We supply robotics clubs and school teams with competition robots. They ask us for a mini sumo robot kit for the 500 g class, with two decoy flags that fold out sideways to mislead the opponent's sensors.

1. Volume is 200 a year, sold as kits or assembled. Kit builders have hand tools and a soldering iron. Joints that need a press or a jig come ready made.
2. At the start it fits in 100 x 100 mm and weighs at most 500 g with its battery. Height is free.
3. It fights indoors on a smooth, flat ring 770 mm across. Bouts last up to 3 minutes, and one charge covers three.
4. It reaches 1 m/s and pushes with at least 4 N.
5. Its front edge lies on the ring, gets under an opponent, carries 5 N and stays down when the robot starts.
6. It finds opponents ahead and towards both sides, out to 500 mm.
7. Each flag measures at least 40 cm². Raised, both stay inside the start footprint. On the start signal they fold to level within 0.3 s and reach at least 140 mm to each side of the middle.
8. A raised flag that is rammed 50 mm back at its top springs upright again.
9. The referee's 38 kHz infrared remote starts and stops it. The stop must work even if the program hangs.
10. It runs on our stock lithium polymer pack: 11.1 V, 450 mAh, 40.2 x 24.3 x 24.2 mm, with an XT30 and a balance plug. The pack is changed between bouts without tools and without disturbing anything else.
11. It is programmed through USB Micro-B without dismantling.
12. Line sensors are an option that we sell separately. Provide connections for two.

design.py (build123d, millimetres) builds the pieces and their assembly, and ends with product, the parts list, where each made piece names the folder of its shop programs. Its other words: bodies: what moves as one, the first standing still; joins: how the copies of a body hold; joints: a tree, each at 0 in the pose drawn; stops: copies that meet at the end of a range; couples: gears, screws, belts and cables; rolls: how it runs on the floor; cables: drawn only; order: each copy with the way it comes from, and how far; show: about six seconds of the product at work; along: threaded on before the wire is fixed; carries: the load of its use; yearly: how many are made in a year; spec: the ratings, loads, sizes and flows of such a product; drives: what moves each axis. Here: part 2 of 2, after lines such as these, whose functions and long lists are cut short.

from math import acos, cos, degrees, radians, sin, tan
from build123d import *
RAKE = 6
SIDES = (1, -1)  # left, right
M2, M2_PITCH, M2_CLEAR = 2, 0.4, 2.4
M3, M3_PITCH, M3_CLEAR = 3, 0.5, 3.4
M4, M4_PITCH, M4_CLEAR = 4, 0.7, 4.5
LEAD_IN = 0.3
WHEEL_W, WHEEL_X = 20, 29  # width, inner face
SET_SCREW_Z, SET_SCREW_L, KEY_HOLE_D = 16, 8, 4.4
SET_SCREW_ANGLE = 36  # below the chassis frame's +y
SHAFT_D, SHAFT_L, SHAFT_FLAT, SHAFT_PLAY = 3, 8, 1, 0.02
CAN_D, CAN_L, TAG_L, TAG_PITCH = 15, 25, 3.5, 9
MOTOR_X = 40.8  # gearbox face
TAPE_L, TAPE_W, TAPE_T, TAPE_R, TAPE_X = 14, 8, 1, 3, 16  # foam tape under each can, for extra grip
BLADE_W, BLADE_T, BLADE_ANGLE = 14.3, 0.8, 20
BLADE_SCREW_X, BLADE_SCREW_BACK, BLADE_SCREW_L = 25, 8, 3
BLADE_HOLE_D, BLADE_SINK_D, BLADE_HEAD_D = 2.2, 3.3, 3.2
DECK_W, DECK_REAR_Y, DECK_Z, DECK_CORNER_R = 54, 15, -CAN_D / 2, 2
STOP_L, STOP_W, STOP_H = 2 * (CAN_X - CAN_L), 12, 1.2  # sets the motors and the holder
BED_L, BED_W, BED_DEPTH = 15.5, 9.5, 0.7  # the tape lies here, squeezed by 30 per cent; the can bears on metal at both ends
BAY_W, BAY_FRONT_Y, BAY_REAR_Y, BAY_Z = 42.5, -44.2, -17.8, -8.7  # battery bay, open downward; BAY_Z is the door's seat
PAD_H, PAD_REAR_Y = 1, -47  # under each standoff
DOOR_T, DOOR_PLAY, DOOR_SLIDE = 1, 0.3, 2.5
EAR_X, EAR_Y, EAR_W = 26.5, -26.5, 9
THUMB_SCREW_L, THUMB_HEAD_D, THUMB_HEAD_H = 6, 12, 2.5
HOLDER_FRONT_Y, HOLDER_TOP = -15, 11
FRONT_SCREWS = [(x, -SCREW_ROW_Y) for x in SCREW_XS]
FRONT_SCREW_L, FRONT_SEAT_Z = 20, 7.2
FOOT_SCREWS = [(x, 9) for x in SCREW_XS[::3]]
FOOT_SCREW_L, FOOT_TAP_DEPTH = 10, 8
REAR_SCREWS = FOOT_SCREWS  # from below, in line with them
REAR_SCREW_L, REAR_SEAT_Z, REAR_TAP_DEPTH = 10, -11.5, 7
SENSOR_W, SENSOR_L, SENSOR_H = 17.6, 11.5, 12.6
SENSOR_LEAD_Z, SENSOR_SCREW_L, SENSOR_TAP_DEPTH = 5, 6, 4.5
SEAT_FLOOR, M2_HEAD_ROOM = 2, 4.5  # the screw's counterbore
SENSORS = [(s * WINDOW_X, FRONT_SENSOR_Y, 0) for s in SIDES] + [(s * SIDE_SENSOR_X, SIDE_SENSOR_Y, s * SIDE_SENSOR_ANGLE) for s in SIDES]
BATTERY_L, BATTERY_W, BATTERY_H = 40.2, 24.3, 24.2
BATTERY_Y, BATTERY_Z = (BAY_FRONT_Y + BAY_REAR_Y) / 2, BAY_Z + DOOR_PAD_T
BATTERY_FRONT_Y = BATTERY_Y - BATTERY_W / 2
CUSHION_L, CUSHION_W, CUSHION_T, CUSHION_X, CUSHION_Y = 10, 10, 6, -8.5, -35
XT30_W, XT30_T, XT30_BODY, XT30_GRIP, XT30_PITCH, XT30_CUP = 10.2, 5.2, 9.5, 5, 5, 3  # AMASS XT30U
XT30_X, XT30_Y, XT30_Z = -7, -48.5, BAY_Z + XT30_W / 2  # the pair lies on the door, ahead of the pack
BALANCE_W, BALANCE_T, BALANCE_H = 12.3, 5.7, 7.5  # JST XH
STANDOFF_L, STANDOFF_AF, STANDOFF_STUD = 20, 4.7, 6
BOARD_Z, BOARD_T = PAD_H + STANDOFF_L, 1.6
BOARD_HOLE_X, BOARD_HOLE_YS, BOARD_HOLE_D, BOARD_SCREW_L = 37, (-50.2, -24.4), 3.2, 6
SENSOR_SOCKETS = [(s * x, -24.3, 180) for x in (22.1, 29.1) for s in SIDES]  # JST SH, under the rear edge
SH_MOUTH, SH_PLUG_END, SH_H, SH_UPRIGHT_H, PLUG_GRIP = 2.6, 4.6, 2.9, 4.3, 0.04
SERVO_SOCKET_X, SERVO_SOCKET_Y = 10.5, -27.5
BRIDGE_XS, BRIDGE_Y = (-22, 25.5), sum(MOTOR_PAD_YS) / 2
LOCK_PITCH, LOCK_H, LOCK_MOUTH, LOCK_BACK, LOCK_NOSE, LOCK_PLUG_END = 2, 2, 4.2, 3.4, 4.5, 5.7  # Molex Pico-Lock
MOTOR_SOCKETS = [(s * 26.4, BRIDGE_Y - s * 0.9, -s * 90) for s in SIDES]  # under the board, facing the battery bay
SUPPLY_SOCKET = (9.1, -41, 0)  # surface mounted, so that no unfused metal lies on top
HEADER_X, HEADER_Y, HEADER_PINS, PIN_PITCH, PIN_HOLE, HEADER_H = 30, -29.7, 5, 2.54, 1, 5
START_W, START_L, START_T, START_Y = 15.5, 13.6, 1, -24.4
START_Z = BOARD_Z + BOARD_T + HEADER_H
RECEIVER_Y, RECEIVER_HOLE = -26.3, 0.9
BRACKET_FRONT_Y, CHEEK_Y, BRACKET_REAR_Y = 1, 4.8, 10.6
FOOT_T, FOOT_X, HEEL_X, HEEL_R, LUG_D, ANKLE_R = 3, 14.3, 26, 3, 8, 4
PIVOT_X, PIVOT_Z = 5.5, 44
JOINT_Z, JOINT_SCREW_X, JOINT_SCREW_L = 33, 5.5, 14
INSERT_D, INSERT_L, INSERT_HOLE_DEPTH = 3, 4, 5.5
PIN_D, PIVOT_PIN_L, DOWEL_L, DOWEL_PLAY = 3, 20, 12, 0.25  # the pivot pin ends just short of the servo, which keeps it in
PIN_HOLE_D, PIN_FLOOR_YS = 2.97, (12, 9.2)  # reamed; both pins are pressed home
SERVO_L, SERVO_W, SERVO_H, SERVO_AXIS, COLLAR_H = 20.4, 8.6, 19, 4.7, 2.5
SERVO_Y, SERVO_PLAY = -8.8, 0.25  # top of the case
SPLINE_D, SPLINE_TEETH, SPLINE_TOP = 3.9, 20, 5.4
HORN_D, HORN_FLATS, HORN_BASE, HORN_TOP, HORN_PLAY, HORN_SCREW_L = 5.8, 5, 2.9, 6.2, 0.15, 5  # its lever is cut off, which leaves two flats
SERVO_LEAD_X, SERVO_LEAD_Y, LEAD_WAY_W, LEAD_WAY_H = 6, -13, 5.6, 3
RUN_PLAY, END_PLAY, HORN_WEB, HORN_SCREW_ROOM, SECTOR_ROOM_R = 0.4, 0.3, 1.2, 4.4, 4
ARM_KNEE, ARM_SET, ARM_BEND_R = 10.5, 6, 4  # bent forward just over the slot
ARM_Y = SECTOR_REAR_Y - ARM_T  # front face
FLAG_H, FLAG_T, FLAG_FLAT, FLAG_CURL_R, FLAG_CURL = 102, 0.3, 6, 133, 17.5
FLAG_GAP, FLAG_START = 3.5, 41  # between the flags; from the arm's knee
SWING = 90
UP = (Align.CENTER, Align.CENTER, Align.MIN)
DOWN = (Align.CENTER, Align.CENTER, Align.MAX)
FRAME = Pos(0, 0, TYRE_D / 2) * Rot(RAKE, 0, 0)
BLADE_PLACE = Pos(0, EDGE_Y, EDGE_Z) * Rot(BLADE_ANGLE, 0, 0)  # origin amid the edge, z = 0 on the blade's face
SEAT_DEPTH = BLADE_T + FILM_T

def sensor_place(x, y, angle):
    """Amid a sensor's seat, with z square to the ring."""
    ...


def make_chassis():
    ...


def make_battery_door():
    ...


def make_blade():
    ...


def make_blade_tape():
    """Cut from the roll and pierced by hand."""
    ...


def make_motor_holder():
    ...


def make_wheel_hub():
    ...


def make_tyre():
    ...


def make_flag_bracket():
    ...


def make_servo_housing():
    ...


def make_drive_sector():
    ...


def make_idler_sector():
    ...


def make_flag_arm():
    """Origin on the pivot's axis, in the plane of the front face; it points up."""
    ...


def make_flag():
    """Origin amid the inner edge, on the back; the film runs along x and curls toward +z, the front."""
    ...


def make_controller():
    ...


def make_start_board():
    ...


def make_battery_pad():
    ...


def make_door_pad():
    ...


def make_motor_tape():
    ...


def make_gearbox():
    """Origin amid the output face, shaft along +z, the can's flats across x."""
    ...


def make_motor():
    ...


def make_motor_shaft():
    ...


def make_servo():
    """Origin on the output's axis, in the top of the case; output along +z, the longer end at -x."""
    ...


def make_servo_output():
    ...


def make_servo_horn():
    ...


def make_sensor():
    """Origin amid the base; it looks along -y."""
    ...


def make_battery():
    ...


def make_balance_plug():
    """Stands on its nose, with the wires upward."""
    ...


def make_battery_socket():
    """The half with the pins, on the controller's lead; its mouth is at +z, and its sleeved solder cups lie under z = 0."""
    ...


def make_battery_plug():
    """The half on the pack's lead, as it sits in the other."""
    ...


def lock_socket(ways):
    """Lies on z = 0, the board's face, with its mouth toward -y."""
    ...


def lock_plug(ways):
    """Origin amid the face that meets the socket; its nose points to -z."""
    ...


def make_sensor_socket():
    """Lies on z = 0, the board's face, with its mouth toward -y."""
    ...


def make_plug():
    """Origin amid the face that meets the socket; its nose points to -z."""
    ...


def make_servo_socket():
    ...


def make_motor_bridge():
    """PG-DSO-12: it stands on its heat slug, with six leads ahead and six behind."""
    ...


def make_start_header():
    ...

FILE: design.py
def make_ir_receiver():
    """Origin where the middle lead enters the board; it lies on its back and looks up."""
    with BuildPart() as receiver:
        with Locations((0, 5.2, 1.6)):
            Box(6.2, 7, 4, align=UP)
        fillet(receiver.edges(), 0.6)
        with Locations((0, 4.6, 5.2)):
            Sphere(2.4)
        with GridLocations(PIN_PITCH, 0, 3, 1):
            with Locations((0, 0, -START_T - 0.8)):
                Box(0.55, 0.55, 5, align=UP)
            with Locations((0, 1, 2.925)):
                Box(0.55, 2, 0.55)
    return receiver.part


def make_standoff():
    with BuildPart() as standoff:
        with BuildSketch():
            RegularPolygon(STANDOFF_AF / 2, 6, major_radius=False)
        extrude(amount=STANDOFF_L)
        Cylinder(M3 / 2, STANDOFF_STUD, align=DOWN)
        chamfer(standoff.edges().group_by(Axis.Z)[0], LEAD_IN)
        with Locations((0, 0, STANDOFF_L)):
            Hole(M3 / 2, 6)
    return standoff.part


def cap_screw(d, length):
    """ISO 4762."""
    head, key = {2: (3.8, 1.5), 3: (5.5, 2.5), 4: (7, 3)}[d]
    with BuildPart() as screw:
        Cylinder(head / 2, d, align=UP)
        chamfer(screw.edges().group_by(Axis.Z)[-1], 0.09 * d)
        Cylinder(d / 2, length, align=DOWN)
        chamfer(screw.edges().group_by(Axis.Z)[0], 0.12 * d)
        with BuildSketch(Plane.XY.offset(d)):
            RegularPolygon(key / 2, 6, major_radius=False)
        extrude(amount=-0.55 * d, mode=Mode.SUBTRACT)
    return screw.part


def make_horn_screw():
    """ISO 7045."""
    with BuildPart() as screw:
        Cylinder(2, 1.6, align=UP)
        fillet(screw.edges().group_by(Axis.Z)[-1], 0.8)
        Cylinder(M2 / 2, HORN_SCREW_L, align=DOWN)
        with Locations((0, 0, 1.6)), PolarLocations(0, 2, 0, 180):
            Box(2, 0.5, 1, align=DOWN, mode=Mode.SUBTRACT)
    return screw.part


def make_blade_screw():
    """Countersunk, with a small head; origin amid its top."""
    with BuildPart() as screw:
        with BuildSketch(Plane.XZ):
            Polygon((0, 0), (0, -BLADE_SCREW_L), (0.7, -BLADE_SCREW_L), (M2 / 2, 0.3 - BLADE_SCREW_L), (M2 / 2, (M2 - BLADE_HEAD_D) / 2), (BLADE_HEAD_D / 2, 0), align=None)
        revolve()
        with BuildSketch():
            RegularPolygon(0.65, 6, major_radius=False)
        extrude(amount=-0.8, mode=Mode.SUBTRACT)
    return screw.part


def make_door_screw():
    """DIN 653, with a slot for a coin."""
    with BuildPart() as screw:
        Cylinder(THUMB_HEAD_D / 2, THUMB_HEAD_H, align=UP)
        chamfer(screw.edges().filter_by(GeomType.CIRCLE), LEAD_IN)
        with PolarLocations(THUMB_HEAD_D / 2, 34):
            Box(0.6, 0.6, THUMB_HEAD_H, rotation=(0, 0, 45), align=UP, mode=Mode.SUBTRACT)
        with Locations((0, 0, THUMB_HEAD_H)):
            Box(THUMB_HEAD_D - 2, 1.6, 1.1, align=DOWN, mode=Mode.SUBTRACT)
        Cylinder(M3 / 2, THUMB_SCREW_L, align=DOWN)
        chamfer(screw.edges().group_by(Axis.Z)[0], LEAD_IN)
    return screw.part


def make_set_screw():
    """ISO 4026."""
    with BuildPart() as screw:
        Cylinder(M4 / 2, SET_SCREW_L, align=DOWN)
        chamfer(screw.edges().group_by(Axis.Z)[0], 0.48)
        with BuildSketch():
            RegularPolygon(1, 6, major_radius=False)
        extrude(amount=-3, mode=Mode.SUBTRACT)
    return screw.part


def make_insert():
    with BuildPart() as insert:
        Cylinder(INSERT_D / 2, INSERT_L, align=DOWN)
        Hole(M2 / 2)
    return insert.part


def parallel_pin(length):
    """ISO 2338."""
    with BuildPart() as pin:
        Cylinder(PIN_D / 2, length, align=UP)
        chamfer(pin.edges().filter_by(GeomType.CIRCLE), LEAD_IN)
    return pin.part


# Places


def at(x, y, z):
    """A point of the chassis frame, as it lies over the floor."""
    return [round(v, 3) for v in (FRAME * Pos(x, y, z)).position]


def way(x, y, z):
    return [round(v, 6) for v in (Rot(RAKE, 0, 0) * Pos(Vector(x, y, z).normalized())).position]


def on_axle(side, x, angle=0):
    """A place on the axle with its z outward and its x to the rear, turned down by angle."""
    return FRAME * Plane((side * x, 0, 0), (0, cos(radians(angle)), -sin(radians(angle))), (side, 0, 0)).location


def rearward(x, y, z):
    """A place with its z to the rear."""
    return FRAME * Location((x, y, z), (-90, 0, 0))


def flag_place(side):
    knee = Pos(0, ARM_Y, PIVOT_Z + ARM_KNEE) * Rot(ARM_SET, 0, 0)
    return FRAME * knee * Plane((side * FLAG_GAP / 2, 0, FLAG_START + FLAG_H / 2), (side, 0, 0), (0, -1, 0)).location


def under_board(x, y, angle=0):
    return Pos(x, y, BOARD_Z) * Rot(0, 0, angle) * Rot(0, 180, 0)


SERVO_PLACE = rearward(PIVOT_X, SERVO_Y, PIVOT_Z)
BOARD_TOP = BOARD_Z + BOARD_T
PLUG_IN_SOCKET = Location((0, -SH_MOUTH, SH_H / 2), (90, 0, 0))
PLUG_IN_LOCK = Location((0, -LOCK_MOUTH, LOCK_H / 2), (90, 0, 0))
XT30_PLACE = Plane((XT30_X, XT30_Y, XT30_Z), (0, 0, -1), (1, 0, 0)).location  # the chamfered minus end is up

if __name__ == "__main__":
    hub, tyre, arm, flag, sensor, plug = make_wheel_hub(), make_tyre(), make_flag_arm(), make_flag(), make_sensor(), make_plug()
    gearbox, motor, shaft, tape, socket = make_gearbox(), make_motor(), make_motor_shaft(), make_motor_tape(), make_sensor_socket()
    bridge, standoff, insert, set_screw, blade_screw = make_motor_bridge(), make_standoff(), make_insert(), make_set_screw(), make_blade_screw()
    motor_socket, motor_plug = lock_socket(2), lock_plug(2)
    front_screw, rear_screw, board_screw = cap_screw(M3, FRONT_SCREW_L), cap_screw(M3, REAR_SCREW_L), cap_screw(M3, BOARD_SCREW_L)
    foot_screw, joint_screw, sensor_screw = cap_screw(M4, FOOT_SCREW_L), cap_screw(M2, JOINT_SCREW_L), cap_screw(M2, SENSOR_SCREW_L)
    assembly = Compound(children=[
        FRAME * make_chassis(),  # Chassis-1
        FRAME * BLADE_PLACE * Pos(0, 0, -SEAT_DEPTH) * make_blade_tape(),  # Blade tape-1
        FRAME * BLADE_PLACE * make_blade(),  # Blade-1
        *[FRAME * BLADE_PLACE * Pos(s * BLADE_SCREW_X, BLADE_SCREW_BACK, (BLADE_HEAD_D - BLADE_SINK_D) / 2) * blade_screw for s in SIDES],  # Blade screw
        *[on_axle(s, MOTOR_X) * motor for s in SIDES],  # Motor
        *[on_axle(s, MOTOR_X) * gearbox for s in SIDES],  # Gearbox
        *[on_axle(s, MOTOR_X, SET_SCREW_ANGLE) * shaft for s in SIDES],  # Motor shaft
        *[FRAME * Pos(s * TAPE_X, 0, DECK_Z - BED_DEPTH) * tape for s in SIDES],  # Motor tape
        FRAME * make_motor_holder(),  # Motor holder-1
        *[FRAME * Pos(x, y, FRONT_SEAT_Z) * front_screw for x, y in FRONT_SCREWS],  # Holder screw, thread lock
        *[FRAME * Location((x, y, REAR_SEAT_Z), (180, 0, 0)) * rear_screw for x, y in REAR_SCREWS],  # Deck screw, thread lock
        *[on_axle(s, WHEEL_X, SET_SCREW_ANGLE) * hub for s in SIDES],  # Wheel hub
        *[on_axle(s, WHEEL_X, SET_SCREW_ANGLE) * tyre for s in SIDES],  # Tyre
        *[on_axle(s, WHEEL_X, SET_SCREW_ANGLE) * Location((SHAFT_FLAT + SET_SCREW_L, 0, SET_SCREW_Z), (0, 90, 0)) * set_screw for s in SIDES],  # Set screw, thread lock
        *[FRAME * sensor_place(*place) * sensor for place in SENSORS],  # Opponent sensor
        *[FRAME * sensor_place(*place) * Location((0, 0, -SEAT_FLOOR), (180, 0, 0)) * sensor_screw for place in SENSORS],  # Sensor screw
        *[FRAME * Pos(s * BOARD_HOLE_X, BOARD_HOLE_YS[0], PAD_H) * standoff for s in SIDES],  # Standoff
        FRAME * Pos(0, 0, BAY_Z - DOOR_T) * make_battery_door(),  # Battery door-1
        FRAME * Location((EAR_X, EAR_Y, BAY_Z - DOOR_T), (180, 0, 0)) * make_door_screw(),  # Door screw-1
        FRAME * Pos(0, BATTERY_Y, BAY_Z) * make_door_pad(),  # Door pad-1
        FRAME * Pos(0, BATTERY_Y, BATTERY_Z) * make_battery(),  # Battery-1
        FRAME * Pos(0, XT30_Y, BAY_Z + XT30_W) * make_balance_plug(),  # Balance plug-1
        FRAME * Pos(CUSHION_X, CUSHION_Y, BOARD_Z - CUSHION_T) * make_battery_pad(),  # Battery pad-1
        FRAME * Pos(0, 0, BOARD_Z) * make_controller(),  # Controller-1
        *[FRAME * Pos(s * BOARD_HOLE_X, BOARD_HOLE_YS[0], BOARD_TOP) * board_screw for s in SIDES],  # Board screw
        *[FRAME * Pos(x, BRIDGE_Y, BOARD_TOP) * bridge for x in BRIDGE_XS],  # Motor bridge
        FRAME * XT30_PLACE * make_battery_socket(),  # Battery socket-1
        FRAME * XT30_PLACE * make_battery_plug(),  # Battery plug-1
        FRAME * under_board(*SUPPLY_SOCKET) * lock_socket(4),  # Supply socket-1
        FRAME * under_board(*SUPPLY_SOCKET) * PLUG_IN_LOCK * lock_plug(4),  # Supply plug-1
        *[FRAME * under_board(*place) * motor_socket for place in MOTOR_SOCKETS],  # Motor socket
        *[FRAME * under_board(*place) * PLUG_IN_LOCK * motor_plug for place in MOTOR_SOCKETS],  # Motor plug
        *[FRAME * under_board(*place) * socket for place in SENSOR_SOCKETS],  # Sensor socket
        *[FRAME * under_board(*place) * PLUG_IN_SOCKET * plug for place in SENSOR_SOCKETS],  # Sensor plug
        FRAME * Location((SERVO_SOCKET_X, SERVO_SOCKET_Y, BOARD_TOP), (0, 0, 90)) * make_servo_socket(),  # Servo socket-1
        FRAME * Location((SERVO_SOCKET_X, SERVO_SOCKET_Y, BOARD_TOP + SH_UPRIGHT_H), (0, 0, 90)) * plug,  # Servo plug-1
        FRAME * Pos(HEADER_X, HEADER_Y, BOARD_TOP) * make_start_header(),  # Start header-1
        FRAME * Pos(HEADER_X, START_Y, START_Z) * make_start_board(),  # Start board-1
        FRAME * Pos(HEADER_X, RECEIVER_Y, START_Z + START_T) * make_ir_receiver(),  # Start receiver-1
        FRAME * make_flag_bracket(),  # Flag bracket-1
        *[FRAME * Pos(x, y, HOLDER_TOP + FOOT_T) * foot_screw for x, y in FOOT_SCREWS],  # Bracket screw, nylon patch
        FRAME * make_servo_housing(),  # Servo housing-1
        *[rearward(s * JOINT_SCREW_X, BRACKET_FRONT_Y, JOINT_Z) * insert for s in SIDES],  # Insert
        *[rearward(s * JOINT_SCREW_X, BRACKET_REAR_Y, JOINT_Z) * joint_screw for s in SIDES],  # Housing screw
        SERVO_PLACE * make_servo(),  # Servo-1
        SERVO_PLACE * make_servo_output(),  # Servo output-1
        SERVO_PLACE * make_servo_horn(),  # Servo horn-1
        SERVO_PLACE * Pos(0, 0, HORN_TOP + HORN_WEB) * make_horn_screw(),  # Horn screw, thread lock-1
        rearward(-PIVOT_X, PIN_FLOOR_YS[0] - PIVOT_PIN_L, PIVOT_Z) * parallel_pin(PIVOT_PIN_L),  # Pivot pin-1
        rearward(0, PIN_FLOOR_YS[1] - DOWEL_L, JOINT_Z) * parallel_pin(DOWEL_L),  # Dowel-1
        FRAME * Pos(PIVOT_X, 0, PIVOT_Z) * make_drive_sector(),  # Drive sector-1
        FRAME * Pos(-PIVOT_X, 0, PIVOT_Z) * make_idler_sector(),  # Idler sector-1
        *[FRAME * Pos(s * PIVOT_X, ARM_Y, PIVOT_Z) * arm for s in SIDES],  # Flag arm
        *[flag_place(s) * flag for s in SIDES],  # Flag
    ])


def copies(name, count):
    return [f"{name}-{k + 1}" for k in range(count)]


def thread(male, d, pitch, start, end):
    return {"male": male, "d": d, "pitch": pitch, "from": list(start), "to": list(end)}


def cable(d, finish, *stations):
    """A lead on the frame through stations (point, direction) of the chassis frame."""
    return {"d": d, "finish": finish, "through": [["frame", at(*point), way(*direction)] for point, direction in stations]}


def station(place, point, direction):
    """A point and a direction of a placed piece, in the chassis frame."""
    start = (place * Pos(*point)).position
    return start, (place * Pos(*point) * Pos(*direction)).position - start


def motor_lead(side, k):
    """From a solder tag through the holder's notch, up behind the battery and over it to the plug."""
    tag_x, tag_z, out_z, lane_y = side * (STOP_L / 2 - TAG_L + 0.6), (0.5 - k) * TAG_PITCH, 4.5 - 2.5 * k, (HOLDER_FRONT_Y + BAY_REAR_Y) / 2
    x, top = side * (14.9 + 1.5 * k), BATTERY_Z + BATTERY_H + 1.2
    socket = MOTOR_SOCKETS[SIDES.index(side)]
    end_y = socket[1] + (k - 0.5) * LOCK_PITCH
    return cable(1.2, ("red plastic", "black plastic")[k], ((tag_x, -1, tag_z), (0, -1, 0)), ((tag_x, lane_y + 4, out_z), (0, -1, 0)), ((tag_x + side * 4, lane_y, out_z), (side, 0, 0)),
                 ((x - side * 5, lane_y, out_z + 1), (side, 0, 0.3)), ((x, lane_y, top - 5), (0, 0, 1)), ((x, lane_y - 5, top), (0, -1, 0)), ((x, end_y + 6, top), (0, -1, 0)),
                 ((socket[0] - side * LOCK_PLUG_END, end_y, BOARD_Z - LOCK_H / 2), (side, 0, 0)))


def sensor_lead(sensor, socket):
    """A flat three-wire lead from the sensor's back, along the battery and in a loop up to its plug."""
    x, y, z = socket[0], socket[1] + SH_PLUG_END, BOARD_Z - SH_H / 2
    start = station(sensor_place(*sensor), (0, SENSOR_L / 2, SENSOR_LEAD_Z), (0, 1, 0))
    return cable(1, "blue plastic", start, ((x, y - 5, z - 11), (0, 1, 0.7)), ((x, y + 3.4, z - 3.4), (0, 0, 1)), ((x, y, z), (0, -1, 0)))


def xt30_cup(k, z, toward):
    """The station at the plus (0) or minus (1) cup."""
    return station(XT30_PLACE, ((0.5 - k) * XT30_PITCH, 0, z), (0, 0, toward))


def battery_lead(k):
    """From the pack's front down to the XT30."""
    (end, into), x, r = xt30_cup(k, XT30_BODY + XT30_GRIP + XT30_CUP, -1), 15, 7 - 2.5 * k
    y, z = BATTERY_FRONT_Y - r, XT30_Z + 7
    return cable(1.5, ("red plastic", "black plastic")[k], ((x, BATTERY_FRONT_Y, z + r), (0, -1, 0)), ((x, y, z), (0, 0, -1)), (end, into))


def supply_lead(k):
    """Twin wires from the XT30 across the bay to two contacts each; they are so long that the XT30 comes out of the hatch with the pack."""
    (start, out), y, z = xt30_cup(k, -XT30_CUP, -1), XT30_Y - 2.6 + 1.4 * k, 11.5 + 1.5 * k
    end, into = station(under_board(*SUPPLY_SOCKET), ((2 * k - 1) * LOCK_PITCH, -LOCK_PLUG_END, LOCK_H / 2), (0, 1, 0))
    x = start.X - 5.3 + 1.3 * k
    return cable(1.3, ("red plastic", "black plastic")[k], (start, out), ((x, y, start.Z + 5), (0, 0, 1)), ((x + 6, y, z), (1, 0, 0)), ((end.X - 5, y - 0.6, z), (1, 0, 0)),
                 ((end.X, end.Y - 4, end.Z - 3.8), (0, 0, 1)), (end, into))


def balance_lead():
    """Four wires side by side, one to each end of each cell."""
    top, y = BAY_Z + XT30_W + BALANCE_H, BATTERY_FRONT_Y - 3
    return cable(1, "white plastic", ((-14, BATTERY_FRONT_Y, 3), (0, -1, 0)), ((-14, y, 6), (0, 0, 1)), ((-6, y, top + 5), (1, 0, 0)), ((0, XT30_Y, top), (0, 0, -1)))


def servo_lead(k):
    x, y, top = SERVO_LEAD_X + 1.2, SERVO_LEAD_Y + 1 - k, BOARD_TOP + SH_UPRIGHT_H + SH_PLUG_END - SH_MOUTH
    plug_y = SERVO_SOCKET_Y + k - 1
    return cable(0.8, ("black plastic", "orange plastic", "blue plastic")[k], ((x + k - 2, y, PIVOT_Z - SERVO_W / 2), (0, 0, -1)), ((x + k - 2, y, 31), (0, 0, -1)),
                 ((x + k, y - 3.2, 27.6), (0.3, -1, 0)), ((SERVO_SOCKET_X + 0.5 * (k - 1), plug_y + 2.8, top + 3), (0, -1, 0)), ((SERVO_SOCKET_X, plug_y, top), (0, 0, -1)))


def put(names, direction, travel):
    return {"put": names, "from": way(*direction), "travel": travel}


def through_hatch(names, *moves):
    """Put in from below; moves: from its place to over the opening."""
    return {"put": names, "path": [[round(v * length, 3) for v in way(*direction)] for direction, length in (*moves, (BELOW, 45))]}


GEARMOTOR = "micro gear motor 15 mm, brushed, 6 V 400 rpm, spur gearbox 48:1, 0.118 N m rated, 0.38 N m and 3.2 A at stall"
SERVO = "slim micro servo 9 g without ears, metal gears, potentiometer, 5 V, 0.18 N m"
ABOVE, BELOW, BEHIND, AHEAD = (0, 0, 1), (0, 0, -1), (0, 1, 0), (0, -1, 0)
OFF_BLADE = (0, -sin(radians(BLADE_ANGLE)), cos(radians(BLADE_ANGLE)))
OUT_OF_TYRE = (0, cos(radians(SET_SCREW_ANGLE)), -sin(radians(SET_SCREW_ANGLE)))
OFF_SEAT = (0, sin(radians(RAKE)), cos(radians(RAKE)))
OFF_ARM = (0, -cos(radians(ARM_SET)), -sin(radians(ARM_SET)))

product = {
    "name": "Mini sumo robot with flags",
    "yearly": 200,
    "pieces": {
        "Chassis": {"folder": "chassis", "material": "aluminium 6061-T6", "finish": "black anodised"},
        "Blade": {"folder": "blade", "material": "stainless steel 420", "finish": "polished stainless steel"},
        "Motor holder": {"folder": "motor_holder", "material": "brass C360", "finish": "brass"},
        "Wheel hub": {"folder": "wheel_hub", "material": "aluminium 6061-T6", "finish": "black anodised"},
        "Tyre": {"folder": "tyre", "material": "silicone", "finish": "black rubber"},
        "Flag bracket": {"folder": "flag_bracket", "material": "PETG", "finish": "black plastic"},
        "Servo housing": {"folder": "servo_housing", "material": "PETG", "finish": "black plastic"},
        "Drive sector": {"folder": "drive_sector", "material": "PA12", "finish": "black plastic"},
        "Idler sector": {"folder": "idler_sector", "material": "PA12", "finish": "black plastic"},
        "Flag arm": {"folder": "flag_arm", "material": "spring steel", "finish": "black paint"},
        "Flag": {"folder": "flag", "material": "PET", "finish": "#f0eefa plastic"},
        "Controller": {"folder": "controller", "material": "FR4", "finish": "white plastic"},
        "Start board": {"folder": "start_board", "material": "FR4", "finish": "#c0281e plastic"},
        "Battery pad": {"folder": "battery_pad", "material": "foam", "finish": "black foam"},
        "Motor tape": {"folder": "motor_tape", "material": "foam", "finish": "grey foam"},
        "Battery door": {"folder": "battery_door", "material": "stainless steel 304", "finish": "stainless steel"},
        "Door pad": {"folder": "door_pad", "material": "foam", "finish": "black foam"},
        "Blade tape": {"bought": "double-sided film tape, 0.1 thick", "material": "PET", "finish": "grey plastic", "grams": 0.1},
        "Motor": {"bought": GEARMOTOR, "material": "steel", "finish": "zinc steel", "grams": 15.5},
        "Gearbox": {"bought": GEARMOTOR, "material": "brass", "finish": "brass", "grams": 4.8},
        "Motor shaft": {"bought": GEARMOTOR, "material": "steel", "finish": "stainless steel", "grams": 0.7},
        "Servo": {"bought": SERVO, "material": "PA6-GF30", "finish": "black plastic", "grams": 8.4},
        "Servo output": {"bought": SERVO, "material": "brass", "finish": "brass", "grams": 0.4, "threads": [thread(False, M2, M2_PITCH, (0, 0, SPLINE_TOP), (0, 0, SPLINE_TOP - 4))]},
        "Servo horn": {"bought": SERVO, "material": "PA6", "finish": "white plastic", "grams": 0.1},
        "Opponent sensor": {"bought": "infrared opponent sensor JS40F, 5 V 15 mA, 600 mm", "material": "ABS", "finish": "black plastic", "grams": 4,
                            "threads": [thread(False, M2, M2_PITCH, (0, 0, 0), (0, 0, SENSOR_TAP_DEPTH))]},
        "Battery": {"bought": "lithium polymer battery pack 3S, 11.1 V 0.45 Ah, 25C", "material": "PVC", "finish": "black plastic", "grams": 42},
        "Balance plug": {"bought": "JST XH plug, 4-way, on the pack's balance lead", "material": "PA6", "finish": "white plastic", "grams": 0.3},
        # The bridges are placed and reflowed with the controller's other parts, not soldered on after them
        "Motor bridge": {"bought": "H-bridge motor driver IFX9201SG, 5 to 36 V, 6 A", "material": "epoxy", "finish": "black plastic", "grams": 0.4},
        "Battery socket": {"bought": "XT30U-M cable connector, 15 A", "material": "PA6", "finish": "black plastic", "grams": 0.9},
        "Battery plug": {"bought": "XT30U-F plug, 15 A", "material": "PA6", "finish": "black plastic", "grams": 0.9},
        "Supply socket": {"bought": "Molex Pico-Lock 2.0 socket 205338-0004, 4-way, 5.5 A a contact, two in parallel for 11 A", "material": "PA6", "finish": "black plastic", "grams": 0.3},
        "Supply plug": {"bought": "Molex Pico-Lock 2.0 plug, 4-way, 5.5 A a contact, two in parallel for 11 A", "material": "PA6", "finish": "black plastic", "grams": 0.2},
        "Motor socket": {"bought": "Molex Pico-Lock 2.0 socket 205338-0002, 2-way, 6.5 A", "material": "PA6", "finish": "black plastic", "grams": 0.2},
        "Motor plug": {"bought": "Molex Pico-Lock 2.0 plug, 2-way, 6.5 A", "material": "PA6", "finish": "black plastic", "grams": 0.1},
        "Sensor socket": {"bought": "JST SH socket, 3-way, side entry", "material": "PA6", "finish": "beige plastic", "grams": 0.1},
        "Sensor plug": {"bought": "JST SH plug, 3-way", "material": "PA6", "finish": "white plastic", "grams": 0.05},
        "Servo socket": {"bought": "JST SH socket, 3-way, top entry, 1 A", "material": "PA6", "finish": "black plastic", "grams": 0.1},
        "Servo plug": {"bought": "JST SH plug, 3-way, black, 1 A", "material": "PA6", "finish": "black plastic", "grams": 0.05},
        "Start header": {"bought": "board stacking header 1 x 5, 2.54 pitch, 5 high", "material": "PBT-GF30", "finish": "black plastic", "grams": 0.4},
        "Start receiver": {"bought": "infrared receiver TSOP34838, 38 kHz, 5 V", "material": "epoxy", "finish": "black plastic", "grams": 0.3},
        "Standoff": {"bought": "male-female hexagon standoff M3 x 20 + 6, 4.7 across flats, brass", "material": "brass", "finish": "brass", "grams": 3.2,
                     "threads": [thread(True, M3, M3_PITCH, (0, 0, 0), (0, 0, -STANDOFF_STUD)), thread(False, M3, M3_PITCH, (0, 0, STANDOFF_L), (0, 0, STANDOFF_L - 6))]},
        "Blade screw": {"bought": "countersunk socket screw M2 x 3, small head 3.2, thread lock", "material": "stainless steel", "finish": "stainless steel", "grams": 0.08,
                        "threads": [thread(True, M2, M2_PITCH, (0, 0, (M2 - BLADE_HEAD_D) / 2), (0, 0, -BLADE_SCREW_L))]},
        "Door screw": {"bought": "knurled thumb screw M3 x 6, low, slotted, head 12 x 2.5", "material": "stainless steel 303", "finish": "stainless steel", "grams": 2.4,
                       "threads": [thread(True, M3, M3_PITCH, (0, 0, 0), (0, 0, -THUMB_SCREW_L))]},
        "Holder screw, thread lock": {"bought": f"ISO4762 M3x{FRONT_SCREW_L}", "finish": "blackened steel"},
        "Deck screw, thread lock": {"bought": f"ISO4762 M3x{REAR_SCREW_L}", "finish": "blackened steel"},
        "Board screw": {"bought": f"ISO4762 M3x{BOARD_SCREW_L}", "finish": "blackened steel"},
        "Bracket screw, nylon patch": {"bought": f"ISO4762 M4x{FOOT_SCREW_L}", "finish": "blackened steel"},
        "Housing screw": {"bought": f"ISO4762 M2x{JOINT_SCREW_L}", "finish": "blackened steel"},
        "Sensor screw": {"bought": f"ISO4762 M2x{SENSOR_SCREW_L}", "finish": "blackened steel"},
        "Horn screw, thread lock": {"bought": f"ISO7045 M2x{HORN_SCREW_L}"},
        "Set screw, thread lock": {"bought": f"ISO4026 M4x{SET_SCREW_L}", "finish": "blackened steel"},
        "Insert": {"bought": f"INSERT M2x{INSERT_L}"},
        "Pivot pin": {"bought": f"ISO2338 {PIN_D}x{PIVOT_PIN_L}"},
        "Dowel": {"bought": f"ISO2338 {PIN_D}x{DOWEL_L}"},
    },
    "bodies": {
        "frame": ["Chassis-1"],
        "left wheel": ["Motor shaft-1", "Wheel hub-1", "Tyre-1", "Set screw, thread lock-1"],
        "right wheel": ["Motor shaft-2", "Wheel hub-2", "Tyre-2", "Set screw, thread lock-2"],
        "left flag": ["Servo output-1", "Servo horn-1", "Horn screw, thread lock-1", "Drive sector-1", "Flag arm-1", "Flag-1"],
        "right flag": ["Idler sector-1", "Flag arm-2", "Flag-2"],
    },
    "joins": [
        ["Blade tape-1", "Chassis-1", "glue"], ["Blade tape-1", "Blade-1", "glue"],
        *[[f"Motor tape-{k}", other, "glue"] for k in (1, 2) for other in (f"Motor-{k}", "Chassis-1")],
        *[[f"Motor-{k}", "Motor holder-1", "clamp"] for k in (1, 2)],  # the six screws are drawn evenly and lightly, to 0.05 N m, which spares the cans; thread lock keeps them
        *[[f"Tyre-{k}", f"Wheel hub-{k}", "overmould"] for k in (1, 2)],  # on the primed barrel, and keyed by its pegs
        ["Door pad-1", "Battery door-1", "glue"], ["Battery pad-1", "Controller-1", "glue"],
        *[[name, "Controller-1", "solder"] for name in ["Supply socket-1", "Servo socket-1", "Start header-1", *copies("Sensor socket", 4), *copies("Motor socket", 2), *copies("Motor bridge", 2)]],
        ["Start header-1", "Start board-1", "solder"], ["Start receiver-1", "Start board-1", "solder"],
        # The plugs hold by the springs of their contacts and pull out by hand
        ["Battery plug-1", "Battery socket-1", "press"], ["Servo plug-1", "Servo socket-1", "press"], ["Supply plug-1", "Supply socket-1", "press"],
        *[[f"Motor plug-{k}", f"Motor socket-{k}", "press"] for k in (1, 2)],
        *[[f"Sensor plug-{k}", f"Sensor socket-{k}", "press"] for k in (1, 2, 3, 4)],
        *[[name, "Servo housing-1", "press"] for name in copies("Insert", 2)],  # knurled and melted in
        ["Servo-1", "Servo housing-1", "glue"],  # a dab of hot-melt, which lets go when it is warmed
        ["Pivot pin-1", "Flag bracket-1", "press"], ["Dowel-1", "Flag bracket-1", "press"],
        ["Servo horn-1", "Drive sector-1", "glue"],  # fills the play at the flats; both come off the spline with the horn screw
        ["Flag arm-1", "Drive sector-1", "glue"], ["Flag arm-2", "Idler sector-1", "glue"],  # epoxy under the bare eye
        *[[f"Flag-{k}", f"Flag arm-{k}", "glue"] for k in (1, 2)],  # bonded last, against the fences of a jig, with the right arm on the ridge
        ["Battery-1", "Door pad-1", "rests"], ["Battery socket-1", "Battery door-1", "rests"], ["Balance plug-1", "Battery socket-1", "rests"],
    ],
    "joints": [
        {"name": "left wheel", "type": "hinge", "on": "frame", "moves": "left wheel", "at": at(MOTOR_X, 0, 0), "axis": [1, 0, 0]},
        {"name": "right wheel", "type": "hinge", "on": "frame", "moves": "right wheel", "at": at(-MOTOR_X, 0, 0), "axis": [1, 0, 0]},
        {"name": "left flag", "type": "hinge", "on": "frame", "moves": "left flag", "at": at(PIVOT_X, ARM_Y, PIVOT_Z), "axis": way(*BEHIND), "range": [0, SWING]},
        {"name": "right flag", "type": "hinge", "on": "frame", "moves": "right flag", "at": at(-PIVOT_X, ARM_Y, PIVOT_Z), "axis": way(*BEHIND), "range": [-SWING, 0]},
    ],
    "stops": [{"joint": "right flag", "at": 0, "between": ["Idler sector-1", "Servo housing-1"]}],
    "couples": [{"follows": "right flag", "drive": "left flag", "ratio": -1, "between": ["Idler sector-1", "Drive sector-1"]}],
    "drives": [  # the wheels' figures hold at 6 V, which is 55 per cent duty; on the full 11.1 V they run free at 740 rpm
        {"joint": "left wheel", "by": ["Gearbox-1", "Motor shaft-1"], "rated": 0.118, "peak": 0.38, "speed": 2400},
        {"joint": "right wheel", "by": ["Gearbox-2", "Motor shaft-2"], "rated": 0.118, "peak": 0.38, "speed": 2400},
        {"joint": "left flag", "by": ["Servo-1", "Servo output-1"], "rated": 0.06, "peak": 0.18, "speed": 450},
    ],
    "rolls": {"along": [0, -1, 0], "wheels": [["left wheel", "Tyre-1"], ["right wheel", "Tyre-2"]]},
    # Rails and leads
    # 11.1 V, 11 A at most: battery, XT30 pair, supply lead to J1, 10 A fuse, the transistor that the slide switch works, then both bridges and the converter.
    # 5 V, 2 A: step-down converter; it feeds processor, sensors (15 mA each), start module (15 mA) and servo (0.8 A at stall).
    # The pack has no protection of its own: the fuse guards it against a short on the board, and under 9 V the converter stops, and with it both bridges.
    # One thumb screw frees the door; the pack then drops out with its XT30 and balance plugs, and is swapped or charged outside the robot.
    # Left motor: bridge U3 (6 A, limits itself), red and black lead to J3. Right motor: bridge U2, red and black lead to J2. A bridge brakes by shorting its motor.
    # A self-resetting fuse in each motor's line holds 1.5 A and trips on a jam; the tyres slip at 0.6 A. Each bridge reports its faults to the processor.
    # The program ramps the duty, so that a start stays under 1 g and the blade on the ring.
    # Sensors: a flat three-wire lead each, to J4 to J7 and four processor inputs. Servo: three wires to J8 and a timer output.
    # It is sold without line sensors; six pads at the board's front left corner take the two optional ones.
    # Stop: the start module on J9 drops its kill line, which disables both bridges without the processor.
    "cables": [
        *[lead(k) for lead in (battery_lead, supply_lead) for k in (0, 1)], balance_lead(),
        *[motor_lead(s, k) for s in SIDES for k in (0, 1)],
        *[sensor_lead(*pair) for pair in zip(SENSORS, SENSOR_SOCKETS)],
        *[servo_lead(k) for k in (0, 1, 2)],
    ],

    "order": [
        {"put": ["Chassis-1"]},
        put(["Blade tape-1"], OFF_BLADE, 20), put(["Blade-1"], OFF_BLADE, 20), put(copies("Blade screw", 2), OFF_BLADE, 20),
        put(copies("Motor tape", 2), ABOVE, 20), *[put([f"Motor-{k}", f"Gearbox-{k}", f"Motor shaft-{k}"], ABOVE, 30) for k in (1, 2)],
        put(["Motor holder-1"], ABOVE, 30),
        put(copies("Holder screw, thread lock", 4), ABOVE, 30), put(copies("Deck screw, thread lock", 2), BELOW, 20),
        *[step for k, s in zip((1, 2), SIDES) for step in (
            {"group": f"wheel {k}", "steps": [{"put": [f"Wheel hub-{k}"]}, put([f"Tyre-{k}"], (-s, 0, 0), 25)]}, put([f"@wheel {k}"], (s, 0, 0), 25))],
        put(copies("Set screw, thread lock", 2), OUT_OF_TYRE, 25),
        put(copies("Standoff", 2), ABOVE, 25), put(copies("Opponent sensor", 4), OFF_SEAT, 30), put(copies("Sensor screw", 4), [-v for v in OFF_SEAT], 25),
        {"group": "start module", "steps": [{"put": ["Start board-1"]}, put(["Start receiver-1"], ABOVE, 10), put(["Start header-1"], BELOW, 10)]},
        {"group": "controller", "steps": [
            {"put": ["Controller-1"]}, put([*copies("Sensor socket", 4), *copies("Motor socket", 2), "Supply socket-1"], BELOW, 10), put(["Servo socket-1", *copies("Motor bridge", 2)], ABOVE, 10),
            put(["@start module"], ABOVE, 10), put(["Battery pad-1"], BELOW, 10), put(["Supply plug-1"], AHEAD, 10)]},
        put(["@controller"], ABOVE, 30), put(copies("Board screw", 2), ABOVE, 15),
        put(copies("Sensor plug", 4), BEHIND, 15), *[through_hatch([f"Motor plug-{k}"], ((-s, 0, 0), LOCK_NOSE + 1)) for k, s in zip((1, 2), SIDES)],
        *[{"group": f"arm {k}", "steps": [{"put": [gear]}, put([f"Flag arm-{k}"], BEHIND, 10)]} for k, gear in ((1, "Drive sector-1"), (2, "Idler sector-1"))],
        {"group": "arms", "steps": [{"put": ["@arm 1"]}, put(["@arm 2"], (-1, 0, 0), 10)]},  # meshed in view, with the arms parallel
        {"group": "servo", "steps": [{"put": ["Servo housing-1"]}, put(copies("Insert", 2), BEHIND, 10), put(["Servo-1", "Servo output-1", "Servo horn-1"], BEHIND, 35)]},
        {"group": "flag unit", "steps": [
            {"put": ["Flag bracket-1"]}, put(["Pivot pin-1", "Dowel-1"], AHEAD, 20), put(["@arms"], AHEAD, 20), put(["@servo"], AHEAD, 20),
            put([*copies("Housing screw", 2), "Horn screw, thread lock-1"], BEHIND, 25), put(copies("Flag", 2), OFF_ARM, 20)]},
        put(["@flag unit"], ABOVE, 30), put(copies("Bracket screw, nylon patch", 2), ABOVE, 15), put(["Servo plug-1"], ABOVE, 5),
        through_hatch(["Battery-1", "Balance plug-1"]),
        {"group": "XT30", "steps": [{"put": ["Battery socket-1"]}, put(["Battery plug-1"], (1, 0, 0), 10)]}, through_hatch(["@XT30"]),
        {"group": "door", "steps": [{"put": ["Battery door-1"]}, put(["Door pad-1"], ABOVE, 10)]},
        through_hatch(["@door"], ((1, 0, 0), DOOR_SLIDE)), put(["Door screw-1"], BELOW, 15),
    ],
    "show": [
        {"move": {"left flag": SWING}, "seconds": 0.8},
        {"move": {"roll": 220}, "seconds": 1.8},
        {"move": {"roll": 120}, "seconds": 1},
        {"move": {"roll": 320}, "seconds": 1.2},
        {"move": {"left flag": 0}, "seconds": 1},
    ],
    "carries": [{"on": ["Blade-1"], "newtons": 5}],  # a 500 g opponent on the blade
    "spec": {"grams": 485, "size": [98, 98, None], "volts": 11.1},
}
